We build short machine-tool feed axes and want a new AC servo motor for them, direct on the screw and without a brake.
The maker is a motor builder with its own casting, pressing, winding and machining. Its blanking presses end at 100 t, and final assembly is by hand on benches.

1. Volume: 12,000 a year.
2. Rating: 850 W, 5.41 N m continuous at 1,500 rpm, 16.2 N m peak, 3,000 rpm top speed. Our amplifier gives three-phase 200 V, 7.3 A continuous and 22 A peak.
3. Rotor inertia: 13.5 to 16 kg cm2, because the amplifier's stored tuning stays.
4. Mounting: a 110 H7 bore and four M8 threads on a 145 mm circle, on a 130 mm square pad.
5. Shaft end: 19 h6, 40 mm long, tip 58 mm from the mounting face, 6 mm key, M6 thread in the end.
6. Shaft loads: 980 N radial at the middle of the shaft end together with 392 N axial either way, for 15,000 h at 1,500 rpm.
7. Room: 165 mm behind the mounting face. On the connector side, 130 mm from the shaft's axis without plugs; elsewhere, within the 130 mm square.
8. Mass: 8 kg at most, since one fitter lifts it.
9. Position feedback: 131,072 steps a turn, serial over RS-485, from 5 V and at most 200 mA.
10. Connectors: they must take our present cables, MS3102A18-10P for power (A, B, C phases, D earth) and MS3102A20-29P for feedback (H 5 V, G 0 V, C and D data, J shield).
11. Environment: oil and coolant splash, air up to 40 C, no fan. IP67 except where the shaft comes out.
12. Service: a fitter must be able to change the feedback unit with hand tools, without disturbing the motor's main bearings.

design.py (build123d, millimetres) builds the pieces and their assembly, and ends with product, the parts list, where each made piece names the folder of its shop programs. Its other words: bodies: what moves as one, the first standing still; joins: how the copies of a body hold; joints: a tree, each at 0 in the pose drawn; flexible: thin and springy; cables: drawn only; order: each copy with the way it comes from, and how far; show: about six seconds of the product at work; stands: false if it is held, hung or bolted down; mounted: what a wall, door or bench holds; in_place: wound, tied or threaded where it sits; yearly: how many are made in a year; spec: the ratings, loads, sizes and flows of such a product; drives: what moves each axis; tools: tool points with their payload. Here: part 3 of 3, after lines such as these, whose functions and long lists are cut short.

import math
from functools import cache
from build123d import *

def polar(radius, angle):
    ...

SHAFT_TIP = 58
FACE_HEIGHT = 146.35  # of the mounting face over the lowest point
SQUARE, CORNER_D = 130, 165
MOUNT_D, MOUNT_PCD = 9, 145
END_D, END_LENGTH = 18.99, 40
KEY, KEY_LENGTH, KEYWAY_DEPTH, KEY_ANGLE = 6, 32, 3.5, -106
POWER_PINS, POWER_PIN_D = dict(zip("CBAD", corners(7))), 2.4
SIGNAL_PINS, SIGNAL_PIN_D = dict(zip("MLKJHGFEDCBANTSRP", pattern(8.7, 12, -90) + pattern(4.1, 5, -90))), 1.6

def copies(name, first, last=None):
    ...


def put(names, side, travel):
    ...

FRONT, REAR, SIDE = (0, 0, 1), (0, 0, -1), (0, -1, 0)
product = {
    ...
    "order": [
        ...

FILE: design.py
        {"group": "encoder", "steps": [
            {"put": ["Encoder body-1"]}, put(copies("Detector dowel", 2), REAR, 8), put("@spindle", REAR, 20), put("Tether-1", FRONT, 12), put(copies("Tether screw", 2), FRONT, 15),
            put("@detector", REAR, 10), put(copies("Detector screw", 2), REAR, 20), put("Code disc-1", REAR, 15),
            put("@light unit", REAR, 20), put("Harness clip-1", REAR, 8), put(copies("Board screw", 3), REAR, 22)]},
        # The harness is soldered to its receptacle on the bench, and its plug is passed through the duct
        {"group": "wired cover", "steps": [
            {"put": ["Encoder cover-1"]}, put("Signal gasket-1", SIDE, 10),
            put(["Signal receptacle-1", "Signal insert-1", *copies("Signal contact", len(SIGNAL_PINS))], SIDE, 20), put(copies("Receptacle screw", 4), SIDE, 35)]},
        {"put": ["Front flange-1"]}, put("Frame seal-1", REAR, 10),
        put(["Front bearing outer ring-1", "Front bearing inner ring-1"], REAR, 25), put("Bearing retainer-1", REAR, 10), put(copies("Retainer screw", 3), REAR, 15),
        # A tube through the seal's bore backs the inner ring while the shaft is pressed in
        put("@rotor set", REAR, 90), put("Shaft circlip-1", FRONT, 70),
        put("@framed stator", REAR, 115), put(copies("Frame screw", 4), FRONT, 40),
        put("@closed shield", REAR, 40), put(copies("Frame screw", 5, 8), REAR, 45),
        put("Oil seal-1", FRONT, 65),
        put("Pedestal gasket-1", SIDE, 10), put("Pedestal-1", SIDE, 10), put("Power seal-1", SIDE, 10),
        put(["Power receptacle-1", "Power insert-1", *copies("Power contact", len(POWER_PINS))], SIDE, 20), put(copies("Pedestal screw", 4), SIDE, 55),
        # The encoder is slid onto its cone and drawn home by the central screw, with the shaft held at its drive end; no press is used
        # The encoder goes on at any angle: the rotor is then locked by winding current, and the offset is stored in the processor's flash
        put("@encoder", REAR, 20), put("Encoder screw-1", REAR, 30), put(copies("Tether screw", 3, 4), REAR, 30),
        # The plug goes in and the clip is closed while the cover lies beside the motor
        put("Harness plug-1", SIDE, 12), put("@wired cover", REAR, 35), put(copies("Cover screw", 4), REAR, 40),
        put("Key-1", (*polar(1, KEY_ANGLE), 0), 10),
    ],
    "show": [{"move": {"shaft": 90}, "seconds": 0.8}, {"move": {"shaft": -90}, "seconds": 1}, {"move": {"shaft": 1080}, "seconds": 2.7, "steady": True}, {"move": {"shaft": 0}, "seconds": 1.5}],
    "stands": False,
    "mounted": ["Front flange-1"],
    "spec": {
        "grams": 6800,
        "size": [SQUARE, None, FACE_HEIGHT + SHAFT_TIP], "volts": 200, "watts": 850, "ip": 67,
        "mates": [["Front flange-1", f"PCD {MOUNT_PCD}"]],
        "loads": [{"on": "Shaft-1", "newtons": 980, "way": [1, 0, 0], "at": [0, 0, FACE_HEIGHT + SHAFT_TIP - END_LENGTH / 2]},
                  {"on": "Shaft-1", "newtons": 392, "way": [0, 0, -1], "at": [0, 0, FACE_HEIGHT + SHAFT_TIP]},
                  {"joint": "shaft", "newton_metres": 16.2}],
    },
}
